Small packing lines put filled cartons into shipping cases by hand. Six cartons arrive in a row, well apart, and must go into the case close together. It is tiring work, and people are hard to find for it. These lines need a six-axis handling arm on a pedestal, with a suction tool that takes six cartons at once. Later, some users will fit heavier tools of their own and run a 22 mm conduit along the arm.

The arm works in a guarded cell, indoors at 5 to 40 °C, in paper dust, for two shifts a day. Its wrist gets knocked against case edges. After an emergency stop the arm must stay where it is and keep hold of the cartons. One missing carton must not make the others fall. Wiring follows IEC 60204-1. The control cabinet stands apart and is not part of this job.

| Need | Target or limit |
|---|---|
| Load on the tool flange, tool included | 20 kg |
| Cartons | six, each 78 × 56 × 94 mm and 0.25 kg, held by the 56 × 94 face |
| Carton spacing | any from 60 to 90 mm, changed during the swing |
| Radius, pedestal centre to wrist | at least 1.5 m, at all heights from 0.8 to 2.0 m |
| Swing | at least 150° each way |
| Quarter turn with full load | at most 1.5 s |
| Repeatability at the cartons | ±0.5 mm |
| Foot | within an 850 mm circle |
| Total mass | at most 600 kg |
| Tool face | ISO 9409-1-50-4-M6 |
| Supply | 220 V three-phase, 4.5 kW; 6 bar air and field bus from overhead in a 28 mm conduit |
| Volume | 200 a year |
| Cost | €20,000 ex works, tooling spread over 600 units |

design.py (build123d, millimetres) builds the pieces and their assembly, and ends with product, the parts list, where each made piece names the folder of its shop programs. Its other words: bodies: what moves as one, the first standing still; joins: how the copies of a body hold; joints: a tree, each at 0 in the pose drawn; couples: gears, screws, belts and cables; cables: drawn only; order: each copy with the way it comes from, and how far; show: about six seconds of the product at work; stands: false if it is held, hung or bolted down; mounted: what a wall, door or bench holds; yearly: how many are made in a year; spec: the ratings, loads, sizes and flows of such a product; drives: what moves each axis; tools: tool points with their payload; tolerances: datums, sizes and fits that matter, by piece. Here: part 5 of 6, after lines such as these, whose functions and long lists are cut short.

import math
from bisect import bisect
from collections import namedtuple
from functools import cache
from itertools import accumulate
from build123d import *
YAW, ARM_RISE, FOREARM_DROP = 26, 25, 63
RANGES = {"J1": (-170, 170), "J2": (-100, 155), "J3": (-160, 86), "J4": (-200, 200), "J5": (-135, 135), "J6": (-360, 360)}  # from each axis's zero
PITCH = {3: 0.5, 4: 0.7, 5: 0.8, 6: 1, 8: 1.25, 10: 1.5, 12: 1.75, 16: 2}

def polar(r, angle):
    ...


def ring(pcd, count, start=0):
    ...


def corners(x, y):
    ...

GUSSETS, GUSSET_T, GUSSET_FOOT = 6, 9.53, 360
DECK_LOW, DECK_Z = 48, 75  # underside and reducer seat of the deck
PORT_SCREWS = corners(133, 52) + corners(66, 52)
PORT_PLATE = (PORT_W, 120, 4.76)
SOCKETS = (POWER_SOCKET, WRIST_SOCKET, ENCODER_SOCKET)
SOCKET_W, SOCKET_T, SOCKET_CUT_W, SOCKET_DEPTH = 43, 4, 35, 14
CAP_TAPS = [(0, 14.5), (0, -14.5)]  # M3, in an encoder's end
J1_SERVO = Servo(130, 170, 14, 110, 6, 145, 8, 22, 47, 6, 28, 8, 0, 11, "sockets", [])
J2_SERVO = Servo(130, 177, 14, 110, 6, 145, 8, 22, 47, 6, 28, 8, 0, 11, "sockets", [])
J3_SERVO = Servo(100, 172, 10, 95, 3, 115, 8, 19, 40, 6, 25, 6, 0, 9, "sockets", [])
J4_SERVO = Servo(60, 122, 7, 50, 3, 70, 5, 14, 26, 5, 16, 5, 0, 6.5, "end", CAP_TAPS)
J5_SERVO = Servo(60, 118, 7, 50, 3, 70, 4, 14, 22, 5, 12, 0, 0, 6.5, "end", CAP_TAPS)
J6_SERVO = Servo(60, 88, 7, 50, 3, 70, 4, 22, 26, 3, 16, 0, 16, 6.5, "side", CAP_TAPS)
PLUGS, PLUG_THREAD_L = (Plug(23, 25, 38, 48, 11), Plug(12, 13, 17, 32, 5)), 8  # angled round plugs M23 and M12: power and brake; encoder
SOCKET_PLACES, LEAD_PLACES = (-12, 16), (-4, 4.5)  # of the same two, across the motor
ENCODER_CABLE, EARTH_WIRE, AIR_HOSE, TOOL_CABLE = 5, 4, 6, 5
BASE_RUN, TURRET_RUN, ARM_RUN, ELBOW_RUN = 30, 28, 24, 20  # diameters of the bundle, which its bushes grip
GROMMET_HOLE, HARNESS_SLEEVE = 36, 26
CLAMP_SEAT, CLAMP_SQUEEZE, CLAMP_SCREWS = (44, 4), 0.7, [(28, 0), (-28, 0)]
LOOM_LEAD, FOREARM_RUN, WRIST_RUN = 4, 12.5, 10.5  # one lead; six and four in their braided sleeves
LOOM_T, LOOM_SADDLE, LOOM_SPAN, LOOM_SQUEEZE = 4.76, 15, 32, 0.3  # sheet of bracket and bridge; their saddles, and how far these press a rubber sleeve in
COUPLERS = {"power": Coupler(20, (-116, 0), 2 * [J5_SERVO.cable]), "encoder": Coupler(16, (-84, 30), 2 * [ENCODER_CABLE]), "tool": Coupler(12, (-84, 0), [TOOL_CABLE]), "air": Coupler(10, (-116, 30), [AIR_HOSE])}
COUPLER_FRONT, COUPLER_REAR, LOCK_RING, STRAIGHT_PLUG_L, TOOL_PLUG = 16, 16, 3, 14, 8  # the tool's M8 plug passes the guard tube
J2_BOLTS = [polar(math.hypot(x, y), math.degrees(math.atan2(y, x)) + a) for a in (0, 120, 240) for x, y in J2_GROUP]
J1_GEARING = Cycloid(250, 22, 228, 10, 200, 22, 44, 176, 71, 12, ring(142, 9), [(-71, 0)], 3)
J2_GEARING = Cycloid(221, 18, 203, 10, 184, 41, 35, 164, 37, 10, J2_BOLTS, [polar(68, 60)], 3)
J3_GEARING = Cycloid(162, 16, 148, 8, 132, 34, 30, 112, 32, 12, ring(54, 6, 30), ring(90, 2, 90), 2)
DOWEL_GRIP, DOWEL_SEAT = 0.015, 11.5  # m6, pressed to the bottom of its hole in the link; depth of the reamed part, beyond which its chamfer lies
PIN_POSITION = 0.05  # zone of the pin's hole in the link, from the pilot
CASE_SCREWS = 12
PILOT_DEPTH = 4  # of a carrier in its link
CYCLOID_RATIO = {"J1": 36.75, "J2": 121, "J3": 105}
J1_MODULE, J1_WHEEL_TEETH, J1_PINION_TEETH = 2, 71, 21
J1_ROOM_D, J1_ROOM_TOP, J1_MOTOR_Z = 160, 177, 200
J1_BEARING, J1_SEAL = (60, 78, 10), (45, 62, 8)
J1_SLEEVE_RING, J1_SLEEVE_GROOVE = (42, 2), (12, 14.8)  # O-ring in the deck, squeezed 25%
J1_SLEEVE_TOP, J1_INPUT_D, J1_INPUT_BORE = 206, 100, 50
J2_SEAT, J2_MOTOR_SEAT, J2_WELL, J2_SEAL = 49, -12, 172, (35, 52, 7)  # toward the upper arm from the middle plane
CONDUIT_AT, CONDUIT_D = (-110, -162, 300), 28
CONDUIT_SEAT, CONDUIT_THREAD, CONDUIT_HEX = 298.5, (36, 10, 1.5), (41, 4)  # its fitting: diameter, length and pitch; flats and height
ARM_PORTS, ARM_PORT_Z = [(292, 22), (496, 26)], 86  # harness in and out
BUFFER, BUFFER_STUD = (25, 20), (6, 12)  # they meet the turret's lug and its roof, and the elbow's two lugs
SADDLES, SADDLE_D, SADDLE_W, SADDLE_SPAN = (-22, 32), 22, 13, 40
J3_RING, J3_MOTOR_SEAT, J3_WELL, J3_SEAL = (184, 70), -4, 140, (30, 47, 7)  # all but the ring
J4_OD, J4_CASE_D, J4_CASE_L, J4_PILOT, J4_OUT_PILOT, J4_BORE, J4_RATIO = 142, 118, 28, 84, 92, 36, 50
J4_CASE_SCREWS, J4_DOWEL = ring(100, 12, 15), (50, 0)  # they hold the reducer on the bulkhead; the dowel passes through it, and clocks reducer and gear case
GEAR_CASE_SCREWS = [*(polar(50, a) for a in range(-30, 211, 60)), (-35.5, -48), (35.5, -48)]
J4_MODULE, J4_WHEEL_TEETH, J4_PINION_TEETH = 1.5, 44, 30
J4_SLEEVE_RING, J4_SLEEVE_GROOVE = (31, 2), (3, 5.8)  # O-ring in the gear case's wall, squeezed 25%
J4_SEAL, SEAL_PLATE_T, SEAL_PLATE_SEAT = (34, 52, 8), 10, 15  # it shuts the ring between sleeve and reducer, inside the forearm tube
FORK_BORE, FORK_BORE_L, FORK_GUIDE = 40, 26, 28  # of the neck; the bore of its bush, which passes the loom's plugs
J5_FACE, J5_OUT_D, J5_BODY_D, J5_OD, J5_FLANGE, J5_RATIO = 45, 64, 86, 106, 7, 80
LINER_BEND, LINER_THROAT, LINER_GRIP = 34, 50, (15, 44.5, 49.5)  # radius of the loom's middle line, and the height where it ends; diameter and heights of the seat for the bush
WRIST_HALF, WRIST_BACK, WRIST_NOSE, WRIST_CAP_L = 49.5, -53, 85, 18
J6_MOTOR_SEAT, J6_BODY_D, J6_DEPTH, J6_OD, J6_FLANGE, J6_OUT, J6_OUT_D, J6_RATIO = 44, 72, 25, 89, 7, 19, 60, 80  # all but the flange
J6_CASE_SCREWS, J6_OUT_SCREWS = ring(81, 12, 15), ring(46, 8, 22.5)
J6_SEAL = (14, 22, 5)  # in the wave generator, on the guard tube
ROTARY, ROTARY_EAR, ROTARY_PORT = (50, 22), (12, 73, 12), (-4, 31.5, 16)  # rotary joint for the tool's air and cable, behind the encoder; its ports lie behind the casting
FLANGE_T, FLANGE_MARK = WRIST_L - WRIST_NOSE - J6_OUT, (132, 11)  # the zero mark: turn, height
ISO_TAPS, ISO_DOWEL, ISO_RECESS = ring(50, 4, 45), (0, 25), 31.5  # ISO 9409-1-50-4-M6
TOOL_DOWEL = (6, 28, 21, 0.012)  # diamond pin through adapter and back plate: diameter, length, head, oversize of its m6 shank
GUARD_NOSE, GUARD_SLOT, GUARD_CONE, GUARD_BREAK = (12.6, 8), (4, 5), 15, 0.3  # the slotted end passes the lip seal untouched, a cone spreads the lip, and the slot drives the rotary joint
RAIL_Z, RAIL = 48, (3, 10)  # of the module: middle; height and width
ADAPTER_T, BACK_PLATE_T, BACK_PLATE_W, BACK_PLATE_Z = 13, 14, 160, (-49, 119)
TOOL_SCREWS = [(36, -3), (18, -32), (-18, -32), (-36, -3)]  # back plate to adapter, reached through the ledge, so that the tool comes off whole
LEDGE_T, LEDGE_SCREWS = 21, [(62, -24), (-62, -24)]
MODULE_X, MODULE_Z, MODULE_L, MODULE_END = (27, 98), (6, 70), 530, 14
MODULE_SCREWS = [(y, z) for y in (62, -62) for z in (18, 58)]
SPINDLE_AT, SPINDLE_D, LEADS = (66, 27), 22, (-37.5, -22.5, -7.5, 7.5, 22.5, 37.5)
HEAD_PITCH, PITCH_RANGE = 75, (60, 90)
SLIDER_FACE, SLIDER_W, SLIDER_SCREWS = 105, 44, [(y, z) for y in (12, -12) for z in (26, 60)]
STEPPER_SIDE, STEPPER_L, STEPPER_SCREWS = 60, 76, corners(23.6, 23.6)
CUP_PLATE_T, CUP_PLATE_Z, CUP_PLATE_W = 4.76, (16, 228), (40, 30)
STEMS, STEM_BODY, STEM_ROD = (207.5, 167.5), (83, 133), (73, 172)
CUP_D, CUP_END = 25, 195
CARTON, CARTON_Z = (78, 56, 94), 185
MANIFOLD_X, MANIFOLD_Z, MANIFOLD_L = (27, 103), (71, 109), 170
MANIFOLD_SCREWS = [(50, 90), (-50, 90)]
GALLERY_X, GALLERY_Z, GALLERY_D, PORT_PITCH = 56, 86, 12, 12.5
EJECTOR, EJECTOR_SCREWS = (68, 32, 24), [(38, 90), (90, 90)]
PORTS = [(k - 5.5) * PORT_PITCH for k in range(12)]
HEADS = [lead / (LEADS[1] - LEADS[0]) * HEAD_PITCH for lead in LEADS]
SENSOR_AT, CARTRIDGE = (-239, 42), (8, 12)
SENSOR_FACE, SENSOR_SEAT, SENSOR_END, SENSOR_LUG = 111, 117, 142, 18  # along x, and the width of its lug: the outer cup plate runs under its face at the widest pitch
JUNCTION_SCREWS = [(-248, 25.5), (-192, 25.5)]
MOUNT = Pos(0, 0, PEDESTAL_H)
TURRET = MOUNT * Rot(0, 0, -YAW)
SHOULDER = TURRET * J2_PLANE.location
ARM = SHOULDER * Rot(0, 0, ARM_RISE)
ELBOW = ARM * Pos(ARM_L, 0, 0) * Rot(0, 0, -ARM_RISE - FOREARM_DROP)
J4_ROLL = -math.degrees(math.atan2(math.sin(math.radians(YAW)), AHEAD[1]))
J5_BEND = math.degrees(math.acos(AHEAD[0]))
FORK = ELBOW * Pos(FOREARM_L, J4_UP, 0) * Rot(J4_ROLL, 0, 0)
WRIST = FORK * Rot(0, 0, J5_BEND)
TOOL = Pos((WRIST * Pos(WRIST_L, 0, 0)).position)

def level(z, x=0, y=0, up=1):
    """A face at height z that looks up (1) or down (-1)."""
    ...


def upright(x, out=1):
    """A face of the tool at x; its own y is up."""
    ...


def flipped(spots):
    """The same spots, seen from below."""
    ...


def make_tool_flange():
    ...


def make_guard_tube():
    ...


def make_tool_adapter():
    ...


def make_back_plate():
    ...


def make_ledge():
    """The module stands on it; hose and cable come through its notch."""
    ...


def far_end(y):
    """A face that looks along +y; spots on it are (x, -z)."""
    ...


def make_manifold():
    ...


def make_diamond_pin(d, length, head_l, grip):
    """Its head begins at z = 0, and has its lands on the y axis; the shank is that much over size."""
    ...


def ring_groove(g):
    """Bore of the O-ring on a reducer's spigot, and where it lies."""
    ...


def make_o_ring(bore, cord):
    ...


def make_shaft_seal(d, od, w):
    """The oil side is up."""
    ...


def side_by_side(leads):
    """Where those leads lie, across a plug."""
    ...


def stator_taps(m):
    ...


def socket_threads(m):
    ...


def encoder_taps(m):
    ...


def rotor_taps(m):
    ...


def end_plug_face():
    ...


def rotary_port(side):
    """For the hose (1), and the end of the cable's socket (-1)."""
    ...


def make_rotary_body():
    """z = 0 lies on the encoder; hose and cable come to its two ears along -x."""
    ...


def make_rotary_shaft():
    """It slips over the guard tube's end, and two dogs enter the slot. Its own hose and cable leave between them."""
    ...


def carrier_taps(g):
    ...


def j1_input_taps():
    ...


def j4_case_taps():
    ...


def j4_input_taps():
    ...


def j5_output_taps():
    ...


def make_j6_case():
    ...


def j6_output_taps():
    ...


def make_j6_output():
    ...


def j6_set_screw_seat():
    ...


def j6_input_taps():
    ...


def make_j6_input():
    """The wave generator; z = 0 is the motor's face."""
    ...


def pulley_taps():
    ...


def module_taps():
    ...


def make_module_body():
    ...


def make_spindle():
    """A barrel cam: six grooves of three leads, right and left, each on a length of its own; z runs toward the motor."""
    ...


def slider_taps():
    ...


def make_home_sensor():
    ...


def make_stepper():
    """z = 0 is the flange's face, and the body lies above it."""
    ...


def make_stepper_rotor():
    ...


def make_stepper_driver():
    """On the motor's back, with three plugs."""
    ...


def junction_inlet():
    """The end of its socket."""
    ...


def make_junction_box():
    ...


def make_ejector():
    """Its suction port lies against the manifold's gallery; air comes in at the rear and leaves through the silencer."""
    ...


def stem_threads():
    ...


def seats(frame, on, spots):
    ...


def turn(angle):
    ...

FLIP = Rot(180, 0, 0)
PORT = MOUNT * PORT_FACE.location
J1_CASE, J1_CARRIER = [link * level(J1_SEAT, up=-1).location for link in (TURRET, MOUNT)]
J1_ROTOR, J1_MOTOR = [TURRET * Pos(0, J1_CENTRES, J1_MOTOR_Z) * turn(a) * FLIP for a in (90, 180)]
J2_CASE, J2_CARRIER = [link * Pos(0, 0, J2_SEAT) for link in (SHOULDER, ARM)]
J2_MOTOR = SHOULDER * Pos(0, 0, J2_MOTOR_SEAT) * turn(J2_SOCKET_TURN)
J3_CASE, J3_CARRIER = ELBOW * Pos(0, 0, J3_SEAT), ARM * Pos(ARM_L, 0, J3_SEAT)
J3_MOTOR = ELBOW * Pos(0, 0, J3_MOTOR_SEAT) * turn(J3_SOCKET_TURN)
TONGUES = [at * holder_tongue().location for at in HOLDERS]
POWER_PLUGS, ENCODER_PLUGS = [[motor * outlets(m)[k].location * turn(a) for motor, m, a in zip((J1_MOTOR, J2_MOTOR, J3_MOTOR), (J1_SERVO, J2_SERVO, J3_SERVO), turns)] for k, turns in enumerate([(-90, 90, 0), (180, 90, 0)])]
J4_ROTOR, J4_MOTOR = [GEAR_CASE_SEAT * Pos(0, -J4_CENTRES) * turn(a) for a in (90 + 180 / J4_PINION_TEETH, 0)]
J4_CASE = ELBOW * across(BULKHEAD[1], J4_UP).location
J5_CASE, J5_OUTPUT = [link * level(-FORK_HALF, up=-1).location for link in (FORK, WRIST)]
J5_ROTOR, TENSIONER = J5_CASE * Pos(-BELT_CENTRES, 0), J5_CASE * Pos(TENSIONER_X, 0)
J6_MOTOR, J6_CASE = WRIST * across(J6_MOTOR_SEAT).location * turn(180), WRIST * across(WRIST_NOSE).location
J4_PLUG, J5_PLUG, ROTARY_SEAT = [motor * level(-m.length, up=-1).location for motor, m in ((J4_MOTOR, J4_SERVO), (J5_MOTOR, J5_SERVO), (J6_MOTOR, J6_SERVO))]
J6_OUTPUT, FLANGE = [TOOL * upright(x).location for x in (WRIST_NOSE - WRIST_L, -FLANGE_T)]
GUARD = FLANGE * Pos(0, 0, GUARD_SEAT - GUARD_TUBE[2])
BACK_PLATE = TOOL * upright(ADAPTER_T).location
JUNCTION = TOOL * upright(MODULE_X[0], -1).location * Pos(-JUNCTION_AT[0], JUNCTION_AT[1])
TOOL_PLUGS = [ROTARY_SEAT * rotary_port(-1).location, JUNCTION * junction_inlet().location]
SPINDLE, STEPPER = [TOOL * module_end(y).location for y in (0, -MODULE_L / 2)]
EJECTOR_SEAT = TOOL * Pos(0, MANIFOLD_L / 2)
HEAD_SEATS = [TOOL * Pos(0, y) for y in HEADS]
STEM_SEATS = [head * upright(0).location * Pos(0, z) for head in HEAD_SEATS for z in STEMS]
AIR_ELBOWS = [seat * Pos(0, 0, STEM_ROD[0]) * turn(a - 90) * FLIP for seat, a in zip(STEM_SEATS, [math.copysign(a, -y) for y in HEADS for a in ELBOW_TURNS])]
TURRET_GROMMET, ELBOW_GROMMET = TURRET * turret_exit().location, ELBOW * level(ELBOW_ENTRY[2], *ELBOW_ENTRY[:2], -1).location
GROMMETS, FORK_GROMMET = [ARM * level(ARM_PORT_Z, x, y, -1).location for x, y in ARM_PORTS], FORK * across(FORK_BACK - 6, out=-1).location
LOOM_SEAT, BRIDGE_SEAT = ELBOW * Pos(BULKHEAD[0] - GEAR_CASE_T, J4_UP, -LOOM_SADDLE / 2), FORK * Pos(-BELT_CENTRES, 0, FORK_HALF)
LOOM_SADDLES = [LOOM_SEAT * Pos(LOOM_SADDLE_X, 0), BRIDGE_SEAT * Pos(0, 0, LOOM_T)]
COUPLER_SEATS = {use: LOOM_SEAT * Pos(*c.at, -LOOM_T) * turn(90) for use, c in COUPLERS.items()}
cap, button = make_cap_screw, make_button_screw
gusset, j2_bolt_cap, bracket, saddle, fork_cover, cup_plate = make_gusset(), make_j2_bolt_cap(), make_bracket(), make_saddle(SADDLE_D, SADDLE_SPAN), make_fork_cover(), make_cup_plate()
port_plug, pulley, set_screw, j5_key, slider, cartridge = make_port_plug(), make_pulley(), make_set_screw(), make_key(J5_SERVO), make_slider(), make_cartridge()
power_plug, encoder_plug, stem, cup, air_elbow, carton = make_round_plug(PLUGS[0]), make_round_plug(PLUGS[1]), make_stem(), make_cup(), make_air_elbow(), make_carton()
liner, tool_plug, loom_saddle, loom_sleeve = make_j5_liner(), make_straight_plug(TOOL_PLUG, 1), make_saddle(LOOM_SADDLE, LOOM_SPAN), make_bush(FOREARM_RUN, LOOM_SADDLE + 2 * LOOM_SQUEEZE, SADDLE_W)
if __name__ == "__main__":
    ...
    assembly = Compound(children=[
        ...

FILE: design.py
        J6_MOTOR * make_j6_input(),  # J6 wave generator-1
        J6_MOTOR * j6_set_screw_seat().location * set_screw,  # J6 set screw-1
        J6_MOTOR * Pos(0, 0, WRIST_NOSE - J6_MOTOR_SEAT - 2.5 - J6_SEAL[2]) * make_shaft_seal(*J6_SEAL),  # J6 seal-1
        J6_CASE * make_j6_case(),  # J6 case-1
        *[at * cap(3, 16) for at in seats(J6_CASE, level(J6_FLANGE), J6_CASE_SCREWS)],  # J6 case screw
        J6_OUTPUT * make_j6_output(),  # J6 output-1
        FLANGE * make_tool_flange(),  # Tool flange-1
        *[at * cap(4, 20) for at in seats(FLANGE, level(FLANGE_T - 5), J6_OUT_SCREWS)],  # Tool flange screw
        GUARD * make_guard_tube(),  # Guard tube-1
        ROTARY_SEAT * make_rotary_body(),  # Rotary joint body-1
        GUARD * Pos(0, 0, GUARD_NOSE[1]) * FLIP * make_rotary_shaft(),  # Rotary joint shaft-1
        *[at * cap(3, 20) for at in seats(ROTARY_SEAT, level(ROTARY[1] - 6), CAP_TAPS)],  # Rotary joint screw
        *[at * tool_plug for at in TOOL_PLUGS],  # Tool plug
        FLANGE * Pos(*ISO_DOWEL, FLANGE_T + TOOL_DOWEL[2]) * FLIP * turn(90) * make_diamond_pin(*TOOL_DOWEL),  # Tool dowel-1
        TOOL * upright(0).location * make_tool_adapter(),  # Tool adapter-1
        *[at * cap(6, 16) for at in seats(TOOL, upright(ADAPTER_T / 2), ISO_TAPS)],  # Adapter screw
        BACK_PLATE * make_back_plate(),  # Back plate-1
        *[at * cap(6, 25) for at in seats(BACK_PLATE, level(BACK_PLATE_T), TOOL_SCREWS)],  # Tool screw
        TOOL * upright(MODULE_X[0]).location * make_ledge(),  # Ledge-1
        *[at * cap(6, 25) for at in seats(TOOL, upright(MODULE_X[0] + LEDGE_T - 7), LEDGE_SCREWS)],  # Ledge screw
        TOOL * make_module_body(),  # Pitch module-1
        *[at * cap(6, 20) for at in seats(TOOL, upright(ADAPTER_T + 7, -1), MODULE_SCREWS)],  # Module screw
        SPINDLE * make_spindle(),  # Pitch screw-1
        *[head * slider for head in HEAD_SEATS],  # Slider
        TOOL * upright(SENSOR_SEAT).location * Pos(*SENSOR_AT) * make_home_sensor(),  # Home sensor-1
        STEPPER * make_stepper(),  # Stepper-1
        STEPPER * make_stepper_rotor(),  # Stepper rotor-1
        STEPPER * Pos(0, 0, STEPPER_L) * make_stepper_driver(),  # Stepper driver-1
        *[at * cap(4, 16) for at in seats(STEPPER, level(8), STEPPER_SCREWS)],  # Stepper screw
        JUNCTION * make_junction_box(),  # Junction box-1
        *[at * cap(4, 12) for at in seats(TOOL, upright(MODULE_X[0] - 4, -1), [(-y, z) for y, z in JUNCTION_SCREWS])],  # Junction box screw
        TOOL * make_manifold(),  # Manifold-1
        *[at * cap(6, 20) for at in seats(TOOL, upright(ADAPTER_T + 7, -1), MANIFOLD_SCREWS)],  # Manifold screw
        *[TOOL * Pos(GALLERY_X, y, MANIFOLD_Z[1]) * cartridge for y in PORTS],  # Cartridge
        EJECTOR_SEAT * make_ejector(),  # Ejector-1
        EJECTOR_SEAT * far_end(0.75).location * Pos(GALLERY_X, -GALLERY_Z) * make_o_ring(GALLERY_D + 3, 2),  # Ejector O-ring-1
        *[at * cap(4, 35) for at in seats(EJECTOR_SEAT, far_end(EJECTOR[2]), flipped(EJECTOR_SCREWS))],  # Ejector screw
        *[head * upright(SLIDER_FACE).location * cup_plate for head in HEAD_SEATS],  # Cup plate
        *[at * cap(5, 10) for head in HEAD_SEATS for at in seats(head, upright(SLIDER_FACE + CUP_PLATE_T), SLIDER_SCREWS)],  # Cup plate screw
        *[at * stem for at in STEM_SEATS],  # Stem
        *[at * Pos(0, 0, STEM_ROD[1]) * cup for at in STEM_SEATS],  # Cup
        *[at * air_elbow for at in AIR_ELBOWS],  # Air elbow
        *[head * upright(CUP_END).location * Pos(0, CARTON_Z) * carton for head in HEAD_SEATS],  # Carton
    ])


# ---- Pieces: name, then the link or links that carry it, how many there are, and what it is
def spot(frame, *p):
    return [round(v, 3) for v in (frame * Pos(*p)).position]


def way(frame, *d):
    return [round(v, 6) for v in ((frame * Pos(*d)).position - frame.position).normalized()]


def threads(*taps, male=False):
    return [{"male": male, "d": m, "pitch": (more and more[0]) or PITCH[m], "from": spot(on.location, x, y, 0), "to": spot(on.location, x, y, -depth)} for on, spots, m, depth, *more in taps for x, y in spots]


def made(material, finish):
    return {"material": material, "finish": finish}


def bought(name, grams, finish="bright steel", material="steel", **more):
    return {"bought": name, "grams": grams, "finish": finish, "material": material, **more}


def standard(name):
    return {"bought": name}


def cap_screw(size, finish="blackened steel"):
    return {"bought": f"ISO4762 {size}", "finish": finish}


def servo_pieces(axis, link, m, rating, grams):
    name = f"AC servo motor {m.side} frame, {rating}, 220 V, with 24 V brake and absolute encoder"
    return {f"{axis} stator": (link, 1, bought(name, round(0.52 * grams), "black paint", threads=threads(*stator_taps(m)))),
            f"{axis} brake": (link, 1, bought(name, round(0.18 * grams), "black paint", threads=threads(*socket_threads(m), male=True))),
            f"{axis} encoder": (link, 1, bought(name, round(0.04 * grams), "#b02020 plastic", "plastic", threads=threads(*encoder_taps(m)))),
            f"{axis} rotor": (f"{axis} rotor", 1, bought(name, round(0.26 * grams), threads=threads(*rotor_taps(m))))}


def key(m):
    return bought(f"parallel key DIN6885 A {m.key} x {m.key} x {m.key_l}, steel C45", round(m.key ** 2 * m.key_l * 0.0075, 1))


def seal(size, grams):
    return bought("rotary shaft seal {} x {} x {}, type A, nbr".format(*size), grams, "black rubber", "rubber")


def bush(run):
    return bought(f"slit rubber cable bush with a {CLAMP_SEAT[0]} mm collar, EPDM, 50 Shore A, grips {run}", round((GROMMET_HOLE ** 2 - run ** 2) / 55) + 3, "black rubber", "rubber")


def fine_thread(on, m, length, male=False):
    return threads((on, [(0, 0)], m, length, 1), male=male)


def straight_plug(thread, rating):
    return bought(f"straight round plug M{thread}, keyed, {rating}", round(thread ** 2 / 10), "nickel", "brass", threads=fine_thread(level(0), thread, PLUG_THREAD_L))


def coupler_pieces(use, rating=None):
    """The harness's end, its lock ring, and the loom's plug; the hose is pushed in."""
    m = COUPLERS[use].thread
    name = f"round bulkhead socket M{m}, keyed, {rating}" if rating else f"push-in bulkhead union M{m} x 1, for 6 and 4 mm tube"
    return {f"Loom {use} socket": ("elbow", 1, bought(name, round(m ** 2 / 9), "nickel", "brass", threads=fine_thread(level(COUPLER_FRONT), m, COUPLER_FRONT, True))),
            f"Loom {use} ring": ("elbow", 1, bought(f"knurled lock ring M{m} x 1", round(m / 4), "nickel", "brass", threads=fine_thread(level(LOCK_RING), m, LOCK_RING))),
            **({f"Loom {use} plug": ("elbow", 1, straight_plug(m, rating))} if rating else {})}


def hose_fitting(shape, grams):
    return bought(f"{shape} push-in fitting M10 x 1 taper, for 8 mm grease hose", grams, "nickel", "brass", threads=threads((level(0), [(0, 0)], 10, 7, 1), male=True))


def round_plug(p, use, grams):
    return bought(f"angled round plug M{p.thread}, keyed, IP65, for {use}", grams, "nickel", "zinc", threads=fine_thread(level(0), p.thread, PLUG_THREAD_L))


def o_ring(g):
    return standard(f"ORING {ring_groove(g)[0]}x{g.cord}")


RED_BROWN, TEAL, LAVENDER, PINK, GREEN, DEEP_GREEN, SALMON, PALE_GREEN = [f"{c} paint" for c in ("#96585c", "#809c9c", "#989cb8", "#c47888", "#80b088", "#64a074", "#c07868", "#90b09c")]
STEEL, SHEET, SHAFT_STEEL, GEAR_STEEL, HARD_STAINLESS = "mild steel S235", "steel DC01", "steel C45", "case-hardening steel 16MnCr5", "stainless steel 420"
IRON, CAST_ALLOY, ALLOY, STRONG_ALLOY = "ductile iron", "aluminium A356", "aluminium 6061-T6", "aluminium 7075-T6"
J1_REDUCER = "cycloidal reducer, hollow, size 100C, 36.75 to 1, 980 N m"
J2_REDUCER = "cycloidal reducer, size 125N, 121 to 1, 1225 N m"
J3_REDUCER = "cycloidal reducer, size 42N, 105 to 1, 412 N m"
J4_REDUCER = "strain wave reducer, hollow flanged unit 32, 50 to 1, 76 N m"
J5_REDUCER = "strain wave reducer, shaft unit 25, 80 to 1, 63 N m"
J6_REDUCER = "strain wave reducer, hollow output unit 20, 80 to 1, 34 N m, with a rotary shaft seal in its bore"
J1_BALL_BEARING, J5_BALL_BEARING = "thin section bearing 60 x 78 x 10, radial, 11.4 kN", "thin section bearing 80 x 100 x 10, radial, greased and sealed, 15 kN"
STOP_BUFFER = "steel stop buffer 25 x 20 with stud M6 x 12, faced with 3 mm of polyurethane, 95 Shore A"
ROTARY_JOINT = "flat rotary joint 50 x 22, one air passage 8 bar and six slip rings 30 V 5 A, with dog coupling, M8 socket and flying leads"
PITCH_MODULE = "pitch changer, six sliders with follower pins on a grooved multi-lead screw (lead screw unit), 60 to 90 mm, with 24 V inductive home sensor, flush, range 4 mm on all metals"
STEPPER_MOTOR = "closed-loop stepper motor 60 frame, 2 N m, with 24 V 4 A bus driver, separate supplies for power stage and logic"
FLAT_PLUG = "flat keyed servo plug for power, brake and encoder, 250 V 8 A"
HEAD_LINKS = [f"head {k + 1}" for k in range(len(HEADS))]
PIECES = {
    "Floor plate": ("frame", 1, made(STEEL, RED_BROWN)),
    "Column": ("frame", 1, made(STEEL, RED_BROWN)),
    "Gusset": ("frame", GUSSETS, made(STEEL, TEAL)),
    "Top plate": ("frame", 1, made(STEEL, RED_BROWN)),
    "Base dowel": ("frame", 2, standard("ISO2338 12x30")),
    "Base": ("frame", 1, made(IRON, LAVENDER)),
    "Foot bolt": ("frame", 4, cap_screw("M16x30")),
    "J1 stop pin": ("frame", 1, standard("ISO2338 20x55")),
    "J1 buffer": ("frame", 1, bought("polyurethane buffer sleeve 36 x 31, 95 Shore A, for a 20 mm pin", 27, "black rubber", "rubber")),
    "Outlet elbow": ("frame", 1, hose_fitting("angled, swivelling", 22)),
    "Outlet fitting": ("frame", 1, hose_fitting("straight", 15)),
    "Connector plate": ("frame", 1, made(STEEL, "zinc steel")),
    "Connector plate screw": ("frame", len(PORT_SCREWS), cap_screw("M5x12")),
    "Power socket": ("frame", 1, bought("heavy-duty connector, bulkhead housing 10B with male insert, 9 contacts 400 V 40 A and earth, coding pins A", 190, "grey paint", "aluminium")),
    "Socket": ("frame", 1, bought("heavy-duty connector, bulkhead housing 10B with male insert, 36 contacts 250 V 10 A and earth, coding pins B", 190, "grey paint", "aluminium")),
    "Encoder socket": ("frame", 1, bought("heavy-duty connector, bulkhead housing 6B with female insert, 34 signal contacts 50 V 5 A", 160, "grey paint", "aluminium")),
    "Socket screw": ("frame", 4 * len(SOCKETS), cap_screw("M4x8")),
    "Earth lug": (["frame", "upper arm"], 2, bought("insulated earth ring terminal for M6 and 4 mm2", 2, "tin", "copper")),
    "Earth screw": (["frame", "upper arm"], 2, cap_screw("M6x10", "zinc steel")),
    "Battery hatch": ("frame", 1, made(STEEL, "zinc steel")),
    "Hatch screw": ("frame", 2, standard("ISO7380 M4x8")),
    "Standoff": ("frame", 4, standard("STANDOFF M3x8")),
    "Battery board": ("frame", 1, made("FR4", "green plastic")),
    "Board screw": ("frame", 4, standard("ISO7380 M3x8")),
    "J1 sleeve": ("frame", 1, made(SHAFT_STEEL, "blackened steel")),
    "J1 sleeve O-ring": ("frame", 1, standard("ORING {}x{}".format(*J1_SLEEVE_RING))),
    "J1 sleeve screw": ("frame", 3, cap_screw("M5x14")),
    "Harness clamp": ("frame", 1, bush(BASE_RUN)),
    "Clamp plate": (["frame", "turret", "upper arm", "upper arm", "elbow"], 5, made(STEEL, "zinc steel")),
    "Harness clamp screw": ("frame", 2, cap_screw("M4x10")),
    "Clamp plate screw": (["turret", "upper arm", "upper arm", "elbow"], 8, cap_screw("M4x12")),
    "J1 carrier": ("frame", 1, bought(J1_REDUCER, 11500, threads=threads(*carrier_taps(J1_GEARING)))),
    "J1 carrier screw": ("frame", 9, cap_screw("M12x50")),
    "Carrier dowel": (["frame", *3 * ["upper arm"]], 4, bought("hardened diamond pin 10 x 24, steel: shank m6, relieved head g6", 12, "ground steel")),
    "J1 case": ("turret", 1, bought(J1_REDUCER, 6400, "blackened steel")),
    "J1 O-ring": ("turret", 1, o_ring(J1_GEARING)),
    "J1 case screw": ("turret", CASE_SCREWS, cap_screw("M10x40")),
    "J1 centre gear": ("J1 input", 1, bought(J1_REDUCER, 1600, threads=threads(*j1_input_taps()))),
    "J1 wheel": ("J1 input", 1, made(GEAR_STEEL, "bright steel")),
    "J1 wheel screw": ("J1 input", 6, cap_screw("M5x25")),
    "J1 inner ring": ("J1 input", 1, bought(J1_BALL_BEARING, 43, "ground steel", "bearing steel")),
    "J1 balls": ("turret", 1, bought(J1_BALL_BEARING, 12, "brass", "steel balls in a brass cage")),
    "J1 outer ring": ("turret", 1, bought(J1_BALL_BEARING, 49, "ground steel", "bearing steel")),
    "J1 seal": ("turret", 1, seal(J1_SEAL, 24)),
    "Turret": ("turret", 1, made(IRON, PINK)),
    **servo_pieces("J1", "turret", J1_SERVO, "2 kW, 8 N m, 4500 rpm at most, oil seal on the shaft", 9500),
    "J1 key": ("J1 rotor", 1, key(J1_SERVO)),
    "J1 pinion": ("J1 rotor", 1, made(GEAR_STEEL, "bright steel")),
    "J1 end washer": ("J1 rotor", 1, bought("extra large washer ISO 7094 M8, 28 x 3", 13, "zinc steel")),
    "J1 end screw": ("J1 rotor", 1, standard("ISO7380 M8x20")),
    "J1 motor screw": ("turret", 4, cap_screw("M8x25")),
    "Power plug": (["turret", "turret", "elbow"], 3, round_plug(PLUGS[0], "three phases, earth and brake, 630 V 30 A", 130)),
    "Encoder plug": (["turret", "turret", "elbow"], 3, round_plug(PLUGS[1], "an encoder, eight pins", 25)),
    "Grease nipple": (["turret", "turret", "elbow", "elbow"], 4, bought("straight ball-check grease nipple M6 x 1", 3, "zinc steel", threads=threads((level(0), [(0, 0)], 6, 5.5), male=True))),
    "Grease plug": (["upper arm", "upper arm", "elbow"], 3, bought("screw plug DIN908 M10x1, steel, hexagon socket 5", 7, "blackened steel", threads=threads((level(-1.5), [(0, 0)], 10, 6.5, 1), male=True))),
    "Port plug": (["frame", "wrist"], 2, bought("taper screw plug DIN 906 M10 x 1, steel, hexagon socket 5", 3, "blackened steel", threads=threads((level(-0.5), [(0, 0)], 10, 8, 1), male=True))),
    "Turret grommet": ("turret", 1, bush(TURRET_RUN)),
    "Grommet": ("upper arm", 2, bush(ARM_RUN)),
    "Elbow grommet": ("elbow", 1, bush(ELBOW_RUN)),
    "Fork grommet": ("forearm", 1, bought(f"rubber grommet with two lips for a {FORK_BORE} mm hole, bore {FORK_GUIDE}, EPDM", 28, "black rubber", "rubber")),
    "Conduit gland": ("turret", 1, bought("flat conduit fitting M36 x 1.5 with sealing ring, latches 28 mm corrugated conduit", 9, "black plastic", "plastic", threads=threads((level(0), [(0, 0)], *CONDUIT_THREAD), male=True))),
    "Turret cover": ("turret", 1, made("ABS", "#d88898 paint")),
    "Turret cover screw": ("turret", 4, cap_screw("M5x12")),
    "Box lid": ("turret", 1, made(STEEL, PINK)),
    "Lid screw": ("turret", 4, standard("ISO7380 M4x10")),
    "Box plug": ("turret", 1, bought("push-in blanking plug for a 30 mm hole", 5, "#a86474 rubber", "rubber")),
    "J2 case": ("turret", 1, bought(J2_REDUCER, 3900, PINK)),
    "J2 O-ring": ("turret", 1, o_ring(J2_GEARING)),
    "J2 case screw": ("turret", CASE_SCREWS, cap_screw("M10x35")),
    "J2 screw cover": ("turret", 1, made("PA12", PINK)),
    "J2 carrier": ("upper arm", 1, bought(J2_REDUCER, 10000, threads=threads(*carrier_taps(J2_GEARING)))),
    "J2 input gear": ("J2 rotor", 1, bought(J2_REDUCER, 380)),
    "J2 seal washer": ("J2 rotor", 1, bought("bonded seal M8, 8.7 x 14 x 1, nitrile, 400 bar", 0.6, "zinc steel")),
    "J2 centre screw": ("J2 rotor", 1, cap_screw("M8x55")),
    "J2 seal": ("turret", 1, seal(J2_SEAL, 18)),
    **servo_pieces("J2", "turret", J2_SERVO, "3 kW, 12 N m, 4500 rpm at most, IP65", 11000),
    "J2 key": ("J2 rotor", 1, key(J2_SERVO)),
    "J2 motor screw": ("turret", 4, cap_screw("M8x25")),
    "J2 motor cover": ("turret", 1, made("ABS", PINK)),
    "J2 cover screw": ("turret", 4, cap_screw("M5x12")),
    "Upper arm": ("upper arm", 1, made(IRON, GREEN)),
    "Stop buffer": ("upper arm", 4, bought(STOP_BUFFER, 68, "blackened steel", threads=threads((level(0), [(0, 0)], *BUFFER_STUD), male=True))),
    "Buffer pad": ("upper arm", 4, bought(STOP_BUFFER, 2, "black rubber", "rubber")),
    "J2 carrier screw": ("upper arm", len(J2_BOLTS), cap_screw("M10x40")),
    "J2 bolt cap": ("upper arm", 3, made("PA12", GREEN)),
    "Bracket": ("upper arm", 2, made(SHEET, GREEN)),
    "Bracket screw": ("upper arm", 4, cap_screw("M5x10")),
    "Saddle": ("upper arm", 4, bought("two-hole saddle clamp for 22 mm conduit", 8, GREEN, "aluminium")),
    "Saddle screw": ("upper arm", 8, cap_screw("M5x12")),
    "J3 carrier": ("upper arm", 1, bought(J3_REDUCER, 4100, threads=threads(*carrier_taps(J3_GEARING)))),
    "J3 carrier screw": ("upper arm", 6, cap_screw("M12x35")),
    "J3 bolt cap": ("upper arm", 1, made("PA12", GREEN)),
    "Elbow": ("elbow", 1, made(CAST_ALLOY, DEEP_GREEN)),
    "J3 case": ("elbow", 1, bought(J3_REDUCER, 2200, "blackened steel")),
    "J3 O-ring": ("elbow", 1, o_ring(J3_GEARING)),
    "J3 case screw": ("elbow", CASE_SCREWS, cap_screw("M8x30")),
    "J3 input gear": ("J3 rotor", 1, bought(J3_REDUCER, 230)),
    "J3 seal washer": ("J3 rotor", 1, bought("bonded seal M6, 6.7 x 11 x 1, nitrile, 400 bar", 0.4, "zinc steel")),
    "J3 centre screw": ("J3 rotor", 1, cap_screw("M6x45")),
    "J3 seal": ("elbow", 1, seal(J3_SEAL, 15)),
    **servo_pieces("J3", "elbow", J3_SERVO, "1.5 kW, 4.9 N m, 4500 rpm at most, IP65", 5600),
    "J3 key": ("J3 rotor", 1, key(J3_SERVO)),
    "J3 motor screw": ("elbow", 4, cap_screw("M8x20")),
    "J3 motor cover": ("elbow", 1, made("ABS", DEEP_GREEN)),
    "J3 cover screw": ("elbow", 4, cap_screw("M5x12")),
    "Harness bracket": (["turret", "elbow"], 2, made(STEEL, "zinc steel")),
    "Harness bracket screw": (["turret", "elbow"], 4, cap_screw("M6x12")),
    "Harness saddle": (["turret", "elbow"], 2, bought("two-hole saddle clamp for 26 mm conduit", 10, "aluminium", "aluminium")),
    "Harness saddle screw": (["turret", "elbow"], 4, cap_screw("M5x8")),
    "Elbow cap": ("elbow", 1, made("ABS", "#78bc88 paint")),
    "Elbow cap screw": ("elbow", 4, cap_screw("M4x12")),
    "Side cover": ("elbow", 1, made("ABS", DEEP_GREEN)),
    "Side cover screw": ("elbow", 3, cap_screw("M4x12")),
    "Gear case": ("elbow", 1, made(ALLOY, "aluminium")),
    "Gear case screw": ("elbow", len(GEAR_CASE_SCREWS), cap_screw("M5x45")),
    "J4 sleeve": ("elbow", 1, made(SHAFT_STEEL, "blackened steel")),
    "J4 sleeve O-ring": ("elbow", 1, standard("ORING {}x{}".format(*J4_SLEEVE_RING))),
    "J4 sleeve screw": ("elbow", 3, cap_screw("M3x10")),
    "Loom bracket": ("elbow", 1, made(STEEL, "zinc steel")),
    "Loom bracket screw": ("elbow", 2, cap_screw("M4x12")),
    **coupler_pieces("power", "12 contacts 250 V 10 A"),
    **coupler_pieces("encoder", "14 contacts 30 V 3 A"),
    **coupler_pieces("tool", "5 contacts 60 V 4 A"),
    **coupler_pieces("air"),
    "Loom bridge": ("forearm", 1, made(STEEL, "zinc steel")),
    "Loom bridge screw": ("forearm", 2, cap_screw("M4x12")),
    "Loom sleeve": (["elbow", "forearm"], 2, bought("slit rubber cable sleeve 12.5 x 15.6 x 13, EPDM", 1, "black rubber", "rubber")),
    "Loom saddle": (["elbow", "forearm"], 2, bought("two-hole saddle clamp for 15 mm conduit", 6, "aluminium", "aluminium")),
    "Loom saddle screw": (["elbow", "forearm"], 4, cap_screw("M5x8")),
    **servo_pieces("J4", "elbow", J4_SERVO, "400 W, 1.3 N m, 6000 rpm at most, oil seal on the shaft", 1700),
    "J4 key": ("J4 rotor", 1, key(J4_SERVO)),
    "J4 pinion": ("J4 rotor", 1, made(GEAR_STEEL, "bright steel")),
    "J4 end washer": ("J4 rotor", 1, bought("extra large washer ISO 7094 M5, 18 x 2", 4, "zinc steel")),
    "J4 end screw": ("J4 rotor", 1, standard("ISO7380 M5x12")),
    "J4 motor screw": ("elbow", 4, cap_screw("M5x16")),
    "J4 plug": ("elbow", 1, bought(FLAT_PLUG, 12, "black plastic", "plastic")),
    "J4 plug screw": ("elbow", 2, cap_screw("M3x8")),
    "J4 case": ("elbow", 1, bought(J4_REDUCER, 1500, "blackened steel", threads=threads(*j4_case_taps()))),
    "J4 case screw": ("elbow", len(J4_CASE_SCREWS), cap_screw("M5x25")),
    "J4 dowel": ("elbow", 1, standard("ISO2338 5x30")),
    "J4 wave generator": ("J4 input", 1, bought(J4_REDUCER, 450, threads=threads(*j4_input_taps()))),
    "J4 wheel": ("J4 input", 1, made(GEAR_STEEL, "bright steel")),
    "J4 wheel screw": ("J4 input", 6, cap_screw("M3x20")),
    "J4 output": ("forearm", 1, bought(J4_REDUCER, 2500)),
    "J4 output screw": ("forearm", 12, cap_screw("M5x40")),
    "Forearm tube": ("forearm", 1, made(CAST_ALLOY, SALMON)),
    "Seal plate": ("forearm", 1, made(ALLOY, "aluminium")),
    "J4 seal": ("forearm", 1, seal(J4_SEAL, 19)),
    "Fork dowel": ("forearm", 1, standard("ISO2338 5x16")),
    "Fork screw": ("forearm", 8, cap_screw("M6x25")),
    "Dress saddle": (["elbow", "forearm"], 4, bought("two-hole saddle clamp for 22 mm conduit", 8, GREEN, "aluminium")),
    "Dress saddle screw": (["elbow", "forearm"], 8, cap_screw("M5x10")),
    "Fork": ("forearm", 1, made(CAST_ALLOY, SALMON)),
    "Fork cover": ("forearm", 2, made(CAST_ALLOY, SALMON)),
    "Fork cover screw": ("forearm", 8, cap_screw("M4x25")),
    "Motor plate": ("forearm", 1, made(ALLOY, "aluminium")),
    "Motor plate screw": ("forearm", 4, standard("ISO7380 M5x16")),
    "Tension block": ("forearm", 1, made(ALLOY, "aluminium")),
    "Tension block screw": ("forearm", 2, cap_screw("M4x16")),
    "Tension screw": ("forearm", 1, cap_screw("M4x25")),
    **servo_pieces("J5", "forearm", J5_SERVO, "400 W, 1.3 N m, 6000 rpm at most", 1650),
    "J5 motor screw": ("forearm", 4, cap_screw("M4x14")),
    "J5 plug": ("forearm", 1, bought(f"{FLAT_PLUG}, long, with straight outlet", 14, "black plastic", "plastic")),
    "J5 plug screw": ("forearm", 2, cap_screw("M3x8")),
    "J5 key": (["J5 rotor", "J5 input"], 2, key(J5_SERVO)),
    "Pulley": (["J5 rotor", "J5 input"], 2, bought("timing pulley HTD 5M, 24 teeth, 9 mm belt, no hub, bore 14, keyway", 30, "aluminium", "aluminium", threads=threads(*pulley_taps()))),
    "Pulley set screw": (["J5 rotor", "J5 input"], 2, standard("ISO4026 M4x6")),
    "Belt": ("forearm", 1, bought("timing belt round-tooth 5 mm, 9 wide, endless, 450 long, 90 teeth", 14, "black rubber", "rubber", flexible=True)),
    "J5 case": ("forearm", 1, bought(J5_REDUCER, 800, "blackened steel")),
    "J5 case screw": ("forearm", 8, cap_screw("M4x16")),
    "J5 wave generator": ("J5 input", 1, bought(J5_REDUCER, 120)),
    "J5 output": ("wrist", 1, bought(J5_REDUCER, 480, threads=threads(*j5_output_taps()))),
    "J5 output screw": ("wrist", 8, cap_screw("M5x16")),
    "J5 outer ring": ("forearm", 1, bought(J5_BALL_BEARING, 70, "ground steel", "bearing steel")),
    "J5 balls": ("forearm", 1, bought(J5_BALL_BEARING, 19, "brass", "steel balls in a brass cage")),
    "J5 inner ring": ("wrist", 1, bought(J5_BALL_BEARING, 62, "ground steel", "bearing steel")),
    "Support ring": ("wrist", 1, made(SHAFT_STEEL, "blackened steel")),
    "Support ring screw": ("wrist", 4, cap_screw("M4x20")),
    "J5 liner": ("wrist", 2, made("PA12", "white plastic")),
    "Liner bush": ("wrist", 1, bought("slit rubber cable sleeve 10.5 x 15.6 x 5, EPDM", 1, "black rubber", "rubber")),
    "Liner screw": ("wrist", 4, standard("ISO7380 M3x8")),
    "Circlip": ("wrist", 1, bought("shaft circlip DIN 471 80 x 2.5, groove 76.5 x 2.65", 28, "blackened spring steel", "spring steel", flexible=True)),
    "Wrist body": ("wrist", 1, made(CAST_ALLOY, PALE_GREEN)),
    "Wrist cap": ("wrist", 1, made("PA12", PALE_GREEN)),
    "Wrist cap screw": ("wrist", 4, cap_screw("M3x10")),
    **servo_pieces("J6", "wrist", J6_SERVO, "hollow shaft, 200 W, 0.64 N m, 6000 rpm at most, oil seal on the shaft", 1200),
    "J6 key": ("J6 rotor", 1, key(J6_SERVO)),
    "J6 motor screw": ("wrist", 4, cap_screw("M4x16")),
    "J6 plug": ("wrist", 1, bought(f"{FLAT_PLUG}, straight outlet", 5, "black plastic", "plastic")),
    "J6 plug screw": ("wrist", 2, cap_screw("M3x6")),
    "J6 wave generator": ("J6 rotor", 1, bought(J6_REDUCER, 130, threads=threads(*j6_input_taps()))),
    "J6 set screw": ("J6 rotor", 1, standard("ISO4026 M4x6")),
    "J6 seal": ("J6 rotor", 1, bought(J6_REDUCER, 3, "black rubber", "rubber")),
    "J6 case": ("wrist", 1, bought(J6_REDUCER, 520, PALE_GREEN)),
    "J6 case screw": ("wrist", 12, cap_screw("M3x16")),
    "J6 output": ("tool", 1, bought(J6_REDUCER, 400, threads=threads(*j6_output_taps()))),
    "Tool flange": ("tool", 1, made(SHAFT_STEEL, "#94c894 paint")),
    "Tool flange screw": ("tool", 8, cap_screw("M4x20")),
    "Guard tube": ("tool", 1, made(HARD_STAINLESS, "stainless steel")),
    "Rotary joint body": ("wrist", 1, bought(ROTARY_JOINT, 120, "aluminium", "aluminium", threads=fine_thread(rotary_port(-1), TOOL_PLUG, PLUG_THREAD_L, True))),
    "Rotary joint shaft": ("tool", 1, bought(ROTARY_JOINT, 30)),
    "Rotary joint screw": ("wrist", 2, cap_screw("M3x20")),

    "Tool plug": (["wrist", "tool"], 2, straight_plug(TOOL_PLUG, "5 contacts 30 V 3 A")),
    "Tool dowel": ("tool", 1, bought("hardened diamond pin 6 x 28, steel: shank m6, relieved head g6", 5, "ground steel")),
    "Tool adapter": ("tool", 1, made(ALLOY, "#8c4c6c anodised aluminium")),
    "Adapter screw": ("tool", 4, cap_screw("M6x16")),
    "Back plate": ("tool", 1, made(ALLOY, "#987478 anodised aluminium")),
    "Tool screw": ("tool", 4, cap_screw("M6x25")),
    "Ledge": ("tool", 1, made(ALLOY, "#8c9464 anodised aluminium")),
    "Ledge screw": ("tool", 2, cap_screw("M6x25")),
    "Pitch module": ("tool", 1, bought(PITCH_MODULE, 2300, "#8c8488 anodised aluminium", "aluminium", threads=threads(*module_taps()))),
    "Module screw": ("tool", 4, cap_screw("M6x20")),
    "Pitch screw": ("pitch screw", 1, bought(PITCH_MODULE, 900)),
    "Slider": (HEAD_LINKS, 6, bought(PITCH_MODULE, 130, "aluminium", "aluminium", threads=threads(*slider_taps()))),
    "Home sensor": ("tool", 1, bought(PITCH_MODULE, 25, "#746c78 plastic", "plastic")),
    "Stepper": ("tool", 1, bought(STEPPER_MOTOR, 800, "#707c68 paint")),
    "Stepper rotor": ("pitch screw", 1, bought(STEPPER_MOTOR, 300)),
    "Stepper driver": ("tool", 1, bought(STEPPER_MOTOR, 70, "#4c3060 plastic", "plastic")),
    "Stepper screw": ("tool", 4, cap_screw("M4x16")),
    "Junction box": ("tool", 1, bought("junction box with M8 inlet, two separate 24 V circuits and field bus", 70, "#a49ca0 plastic", "plastic", threads=fine_thread(junction_inlet(), TOOL_PLUG, PLUG_THREAD_L, True))),
    "Junction box screw": ("tool", 2, cap_screw("M4x12")),
    "Manifold": ("tool", 1, made(ALLOY, "#a0606c anodised aluminium")),
    "Manifold screw": ("tool", 2, cap_screw("M6x20")),
    "Cartridge": ("tool", 12, bought("press-in cartridge fitting for 4 mm tube, 8 x 12, barbed, with vacuum saver", 3, "brass", "brass")),  # shuts while its cup is uncovered, and lets the blow-off pass
    "Ejector": ("tool", 1, bought("compact vacuum ejector, 6 bar, 60 l/min, with 24 V 2 W suction and blow-off valves, non-return valve, vacuum switch and silencer", 190, "#a0606c plastic", "plastic")),
    "Ejector O-ring": ("tool", 1, standard("ORING 15x2")),
    "Ejector screw": ("tool", 2, cap_screw("M4x35")),
    "Cup plate": (HEAD_LINKS, 6, made(STRONG_ALLOY, "#a48c84 anodised aluminium")),
    "Cup plate screw": (HEAD_LINKS, 24, cap_screw("M5x10")),
    "Stem": (HEAD_LINKS, 12, bought("spring stem for suction cups M10x1, M5 ports, 25 mm stroke", 38, "#c87890 paint", "brass", threads=threads(*stem_threads()) + threads((level(STEM_BODY[1]), [(0, 0)], 10, STEM_BODY[1] - STEM_BODY[0], 1), male=True))),
    "Cup": (HEAD_LINKS, 12, bought("bellows suction cup 25 mm, 1.5 folds, M5 stud", 7, "#b06880 rubber", "rubber", threads=threads((level(0), [(0, 0)], 5, 4.5), male=True))),
    "Air elbow": (HEAD_LINKS, 12, bought("long push-in elbow M5, 4 mm tube, swivelling", 6, "nickel", "brass", threads=threads((level(0), [(0, 0)], 5, 4), male=True))),
    "Carton": (HEAD_LINKS, 6, bought("filled carton 78 x 56 x 94", 250, "#786c9c paint", "card", prop=True)),
}


def copies(*names):
    """Every copy of those pieces; a name with its number stands for itself."""
    return [copy for name in names for copy in ([f"{name}-{k + 1}" for k in range(PIECES[name][1])] if name in PIECES else [name])]


def some(name, first, last):
    return copies(name)[first - 1:last]


def bodies():
    found = {}
    for name, (links, count, _) in PIECES.items():
        for k, copy in enumerate(copies(name)):
            found.setdefault(links if isinstance(links, str) else links[k * len(links) // count], []).append(copy)
    return found


def joined(how, host, *names):
    return [[copy, f"{host}-1", how] for copy in copies(*names)]


def pinned(seat, pilot, pins):
    """The tolerances of a link that a carrier's pilot centres and a pin clocks. The seat and the pilot are the datums."""
    on = seat.location
    return {"general": "ISO 2768-mK", "datums": [spot(on, pilot / 2 - 3, 0, 0), spot(on, pilot / 2, 0, PILOT_DEPTH / 2)],
            "features": [{"at": spot(on, x, y, -DOWEL_SEAT / 2), "size": "H7", "position": PIN_POSITION} for x, y in pins]}


# ---- Joints
def hinge(name, on, moves, frame, sense=1, **more):
    return {"name": name, "type": "hinge", "on": on, "moves": moves, "at": spot(frame, 0, 0, 0), "axis": way(frame, 0, 0, sense), **more}


J6_ROLL = math.degrees(math.atan2(*way(WRIST.inverse() * TOOL, 0, 0, 1)[1:][::-1]))
POSE = {"J1": 90 - YAW, "J2": 90 - ARM_RISE, "J3": ARM_RISE + FOREARM_DROP - 90, "J4": J4_ROLL, "J5": J5_BEND, "J6": J6_ROLL}
TRAVEL = {axis: {"range": [round(end - POSE[axis], 1) for end in ends]} for axis, ends in RANGES.items()}
PITCH_TURN = 360 * (PITCH_RANGE[1] - HEAD_PITCH) / (LEADS[1] - LEADS[0])
JOINTS = [
    hinge("J1", "frame", "turret", J1_CASE, -1, **TRAVEL["J1"]),
    hinge("J2", "turret", "upper arm", J2_CASE, -1, **TRAVEL["J2"]),
    hinge("J3", "upper arm", "elbow", J3_CASE, -1, **TRAVEL["J3"]),
    hinge("J4", "elbow", "forearm", J4_CASE * Pos(0, 0, 15), **TRAVEL["J4"]),
    hinge("J5", "forearm", "wrist", J5_CASE * Pos(0, 0, -8), -1, **TRAVEL["J5"]),
    hinge("J6", "wrist", "tool", J6_CASE, **TRAVEL["J6"]),
    hinge("J1 input", "turret", "J1 input", TURRET * Pos(0, 0, J1_ROOM_TOP + J1_BEARING[2] / 2)),
    hinge("J1 rotor", "turret", "J1 rotor", J1_ROTOR, -1),
    hinge("J2 rotor", "turret", "J2 rotor", J2_MOTOR, -1),
    hinge("J3 rotor", "elbow", "J3 rotor", J3_MOTOR, -1),
    hinge("J4 input", "elbow", "J4 input", J4_CASE),
    hinge("J4 rotor", "elbow", "J4 rotor", J4_ROTOR),
    hinge("J5 input", "forearm", "J5 input", J5_CASE, -1),
    hinge("J5 rotor", "forearm", "J5 rotor", J5_ROTOR, -1),
    hinge("J6 rotor", "wrist", "J6 rotor", J6_MOTOR),
    hinge("pitch", "tool", "pitch screw", SPINDLE, range=[-PITCH_TURN, PITCH_TURN]),
    *[{"name": link, "type": "slide", "on": "tool", "moves": link, "at": spot(head, MODULE_X[1], 0, RAIL_Z), "axis": [0, 1, 0]} for link, head in zip(HEAD_LINKS, HEAD_SEATS)],
]


def couple(follows, drive, ratio, follower, driver, **more):
    return {"follows": follows, "drive": drive, "ratio": ratio, "between": [follower, driver], **more}


COUPLES = [
    couple("J1 input", "J1", -CYCLOID_RATIO["J1"], "J1 centre gear-1", "J1 carrier-1", unit=True),
    couple("J1 rotor", "J1 input", -J1_WHEEL_TEETH / J1_PINION_TEETH, "J1 pinion-1", "J1 wheel-1"),
    couple("J2 rotor", "J2", CYCLOID_RATIO["J2"], "J2 input gear-1", "J2 carrier-1", unit=True),
    couple("J3 rotor", "J3", -CYCLOID_RATIO["J3"], "J3 input gear-1", "J3 carrier-1", unit=True),
    couple("J4 input", "J4", -J4_RATIO, "J4 wave generator-1", "J4 output-1", unit=True),
    couple("J4 rotor", "J4 input", -J4_WHEEL_TEETH / J4_PINION_TEETH, "J4 pinion-1", "J4 wheel-1"),
    couple("J5 input", "J5", -J5_RATIO, "J5 wave generator-1", "J5 output-1", unit=True),
    {"follows": "J5 rotor", "drive": "J5 input", "between": ["Pulley-1", "Pulley-2"], "belt": "Belt-1"},
    couple("J6 rotor", "J6", -J6_RATIO, "J6 wave generator-1", "J6 output-1", unit=True),
    *[couple(link, "pitch", lead / 360, copy, "Pitch screw-1", unit=True) for link, lead, copy in zip(HEAD_LINKS, LEADS, copies("Slider"))],
]
# The torques hold up to the motors' rated speeds, and fall from there to the top speeds. The controller sets each move's acceleration by load and reach,
# so that the tilting moments on the reducers stay within their ratings (J1 2450, J4 580 N m)
DRIVES = [{"joint": axis, "by": [f"{axis} stator-1", f"{axis} rotor-1"], "rated": rated, "peak": peak, "speed": speed, "brake": True} for axis, rated, peak, speed in [
    ("J1", 800, 2400, 206), ("J2", 1200, 3000, 206), ("J3", 410, 1020, 238), ("J4", 66, 190, 480), ("J5", 63, 137, 412), ("J6", 34, 74, 450)]]


# ---- Cables
def station(link, frame, p, d):
    return link, Vector(*spot(frame, *p)), Vector(*way(frame, *d))


def cable(d, finish, *stations):
    return {"d": d, "finish": finish, "through": [[link, [round(v, 1) for v in p], [round(v, 3) for v in heading]] for link, p, heading in stations]}


def meeting(link, start, end):
    """The station where two arcs meet that join two others."""
    (_, p, d), (_, q, e) = start, end
    span, both = q - p, d + e
    k = span.dot(span) / (span.dot(both) + math.sqrt(span.dot(both) ** 2 + 2 * (1 - d.dot(e)) * span.dot(span)))
    return link, (p + q + (d - e) * k) / 2, (span - both * k).normalized()


def eased(*stations):
    """The same way in round bends: where it turns between two stations of one link, one more lies at the meeting of two arcs that join them."""
    out = [stations[0]]
    for start, end in zip(stations, stations[1:]):
        (link, p, d), (ahead, q, e) = start, end
        out += [meeting(link, start, end)] * (link == ahead and max((q - p).get_angle(d), (q - p).get_angle(e)) > 10) + [end]
    return out


ORANGE, LIME, YELLOW, VIOLET = "orange rubber", "#3c9c48 rubber", "#b8c030 plastic", "#a868d8 rubber"
USES, COLOURS = ("power", "encoder"), {"power": ORANGE, "encoder": LIME, "tool": VIOLET, "air": "blue plastic"}
SERVOS = dict(zip(RANGES, (J1_SERVO, J2_SERVO, J3_SERVO, J4_SERVO, J5_SERVO, J6_SERVO)))
LEAD_SIZES = {**{f"{axis} power": m.cable for axis, m in SERVOS.items()}, **{f"{axis} encoder": ENCODER_CABLE for axis in SERVOS}, "earth": EARTH_WIRE, "air": AIR_HOSE, "tool": TOOL_CABLE}


def nested(bore, *without):
    """Where the leads lie in a bundle of that diameter: each, the thickest first, takes the lowest free place."""
    grid, laid = [(u / 10, v / 10) for v in range(-5 * bore, 5 * bore) for u in range(-5 * bore, 5 * bore)], {}
    for name, d in sorted(LEAD_SIZES.items(), key=lambda lead: -lead[1]):
        if not name.startswith(without):
            laid[name] = next(p for p in grid if math.hypot(*p) <= (bore - d) / 2 and all(math.dist(p, q) >= (d + LEAD_SIZES[other]) / 2 for other, q in laid.items()))
    return laid


def bundle(*runs):
    """The harness, from runs (how the leads lie, stations): its middle line, with a direction across it that doesn't twist."""
    side, before, out = Vector(1, 0, 0), runs[0][1][0][2], []
    for lay, stations in runs:
        for link, p, d in stations:
            bend = before.cross(d)
            side, before = side.rotate(Axis((0, 0, 0), bend), before.get_angle(d)) if bend.length > 1e-6 else side, d
            out.append((link, p, d, side, lay))
    return out


def strand(name, line):
    """One lead's way along it."""
    return [(link, p + side * lay[name][0] + d.cross(side) * lay[name][1], d) for link, p, d, side, lay in line]


def on_axis(link, tongue, x, sense):
    """Of J2 or J3, x beyond the saddle."""
    return station(link, tongue, (x, 0, HARNESS_SLEEVE / 2), (sense, 0, 0))


def from_socket(k, u, v):
    return station("frame", PORT, (SOCKETS[k].at[0] + u, v, PORT_PLATE[2] - SOCKET_DEPTH), (0, 0, -1))


def into_lug(link, seat):
    return station(link, seat, (16, 0, 3.5), (-1, 0, 0))


IN_BASE = [station("frame", MOUNT, (0, 138, 56), (0, -0.75, -0.66)), station("frame", MOUNT, (0, 52, 16), (0, -1, 0)), station("frame", MOUNT, (0, 26, 16), (0, -1, 0)),
           station("frame", MOUNT, (0, 0, DECK_LOW - 6), (0, 0, 1)), station("turret", TURRET, (0, 0, J1_SLEEVE_TOP + 10), (0, 0, 1))]
IN_TURRET = [station("turret", TURRET, (55, -4, 306), (1, 0, 0)), station("turret", TURRET, (108, 50, 308), (0, 1, 0)), station("turret", TURRET_GROMMET, (0, 0, -22), (0, 0, 1)), station("turret", TURRET_GROMMET, (0, 0, 4), (0, 0, 1))]
J2_LOOP = [station("turret", SHOULDER, (-90, -64, -187), (0.5, 0.55, -0.68)), station("turret", SHOULDER, (-36, -21, -219), (0.82, 0.5, -0.25)), on_axis("turret", TONGUES[0], 0, 1), on_axis("turret", TONGUES[0], 10, 1),
           station("upper arm", ARM, (14, 56, -328), (0.5, 0.86, 0)), station("upper arm", ARM, (190, 86, -245), (0.7, -0.25, 0.66)), station("upper arm", GROMMETS[0], (0, 0, 60), (0, 0, -1))]
IN_ARM = [station("upper arm", GROMMETS[0], (0, 0, -6), (0, 0, -1)), station("upper arm", ARM, (ARM_PORTS[0][0] + 42, 23, 134), (1, 0, 0)),
          station("upper arm", ARM, (ARM_PORTS[1][0] - 42, 25, 134), (1, 0, 0)), station("upper arm", GROMMETS[1], (0, 0, -6), (0, 0, 1))]
J3_LOOP = [station("upper arm", GROMMETS[1], (0, 0, 20), (0, 0, 1)), station("upper arm", ARM, (585, 36, -255), (0.65, 0, -0.75)), station("upper arm", ARM, (722, 12, -352), (1, -0.2, 0)),
           on_axis("elbow", TONGUES[1], 10, -1), on_axis("elbow", TONGUES[1], 0, -1), station("elbow", ELBOW, (5, 42, -238), (0.12, 1, 0))]
IN_ELBOW = [station("elbow", ELBOW, (19, 165, -205), (0.1, 0.75, 0.65)), station("elbow", ELBOW_GROMMET, (0, 0, 12), (0, 0, -1)), station("elbow", ELBOW_GROMMET, (0, 0, -13), (0, 0, -1))]
HARNESS = bundle((nested(BASE_RUN, "air", "tool"), IN_BASE), (nested(TURRET_RUN, "J1"), IN_TURRET), (nested(ARM_RUN, "J1", "J2"), J2_LOOP + IN_ARM + J3_LOOP), (nested(ELBOW_RUN, "J1", "J2", "J3", "earth"), IN_ELBOW))
SLEEVE_TOP, EXIT, ARM_PORT, _, J3_AXIS = accumulate(map(len, (IN_BASE, IN_TURRET, J2_LOOP, IN_ARM, J3_LOOP)))  # where leads leave or join it


def into(link, face, depth=2):
    """A lead's end, in a plug or port."""
    return station(link, face, (0, 0, -depth), (0, 0, -1))


def coupler_place(name):
    """Of a lead: its coupler."""
    return name.split()[-1], int(name.startswith("J6"))


def into_coupler(name):
    use, k = coupler_place(name)
    return into("elbow", COUPLER_SEATS[use] * level(-COUPLER_REAR, *side_by_side(COUPLERS[use].cables)[k], -1).location)


def to_motor(axis, k):
    """Of a motor's power cable (0) or encoder cable (1): where it leaves the harness, and its way from there to the motor, or to the loom."""
    number = int(axis[1]) - 1
    if SERVOS[axis].outlet == "sockets":
        link, plug = ("turret", "turret", "elbow")[number], PLUGS[k]
        by = [station(link, TURRET, *[((-50, -20, 290), (-1, -0.1, 0.4)), ((-62, 58, 250), (-0.6, 0.8, -0.1))][k])] * (axis == "J1")
        return (SLEEVE_TOP, EXIT, J3_AXIS)[number], [*by, station(link, (POWER_PLUGS, ENCODER_PLUGS)[k][number], (plug.reach - 2, 0, plug.axis), (-1, 0, 0))]
    if axis == "J4":
        return None, eased(station("elbow", ELBOW, (10, 183 - LEAD_PLACES[k], -47), (-0.35, -0.9, 0.15)), into("elbow", J4_PLUG * end_plug_face().location * Pos(0, LEAD_PLACES[k])))
    return None, [into_coupler(f"{axis} {USES[k]}")]


def motor_cable(axis, k):
    name, number = f"{axis} {USES[k]}", int(axis[1]) - 1
    start = from_socket(2, 14 * (number // 3) - 7, 18 - 18 * (number % 3)) if k else from_socket(number // 3, 0, 18 - 18 * (number % 3))
    leaves, rest = to_motor(axis, k)
    return cable(LEAD_SIZES[name], COLOURS[USES[k]], start, *strand(name, HARNESS[:leaves]), *rest)


def to_elbow(name, x):
    """Of the tool's hose or cable: from the conduit, with the harness, to its coupler."""
    return cable(LEAD_SIZES[name], COLOURS[name], station("turret", TURRET, (CONDUIT_AT[0] + x, *CONDUIT_AT[1:]), (0, 0, -1)), station("turret", TURRET, (-88 + x, -130, 256), (0.6, 0.8, 0)),
                 station("turret", TURRET, (0, -55 - x, 290), (1, 0.6, 0.3)), *strand(name, HARNESS[SLEEVE_TOP:]), into_coupler(name))


# The loom's middle line, as (link, frame, x, z, heading): from the saddle in the elbow to that on the bridge, and from there over the liners to their bush.
# Between two clamps its leads twist together, like a rope
THROUGH_J4 = [("elbow", LOOM_SADDLES[0], -SADDLE_W / 2, LOOM_SADDLE / 2, 0), ("elbow", LOOM_SEAT, 0, LOOM_SADDLE / 2, 0), ("forearm", FORK, -259, 0, 0), ("forearm", FORK, -200, 52, 83),
              *[("forearm", LOOM_SADDLES[1], x, LOOM_SADDLE / 2, 0) for x in (-SADDLE_W / 2, SADDLE_W / 2)]]
THROUGH_J5 = [("forearm", FORK, -LINER_BEND, LINER_THROAT + LINER_BEND, 0), ("wrist", WRIST, 0, LINER_THROAT, -90), ("wrist", WRIST, 0, LINER_GRIP[1], -90)]
OVER_LINER = ("forearm", FORK, *tuple(Vector(-LINER_BEND, LINER_THROAT) + polar(LINER_BEND, 45))[:2], -45)
SIX = dict(zip(("J5 encoder", "J6 encoder", "J6 power", "J5 power", "tool", "air"), ring(2 * LOOM_LEAD + 0.2, 6)))  # how the leads lie in it: along y, and upward
FOUR = dict(zip(("J6 encoder", "J6 power", "tool", "air"), corners(LOOM_LEAD / 2 + 0.1, LOOM_LEAD / 2 + 0.1)))


def in_loom(line, y=0, up=0):
    return [station(link, frame * Pos(x, 0, z) * Rot(0, -heading, 0), (0, y, up), (1, 0, 0)) for link, frame, x, z, heading in line]
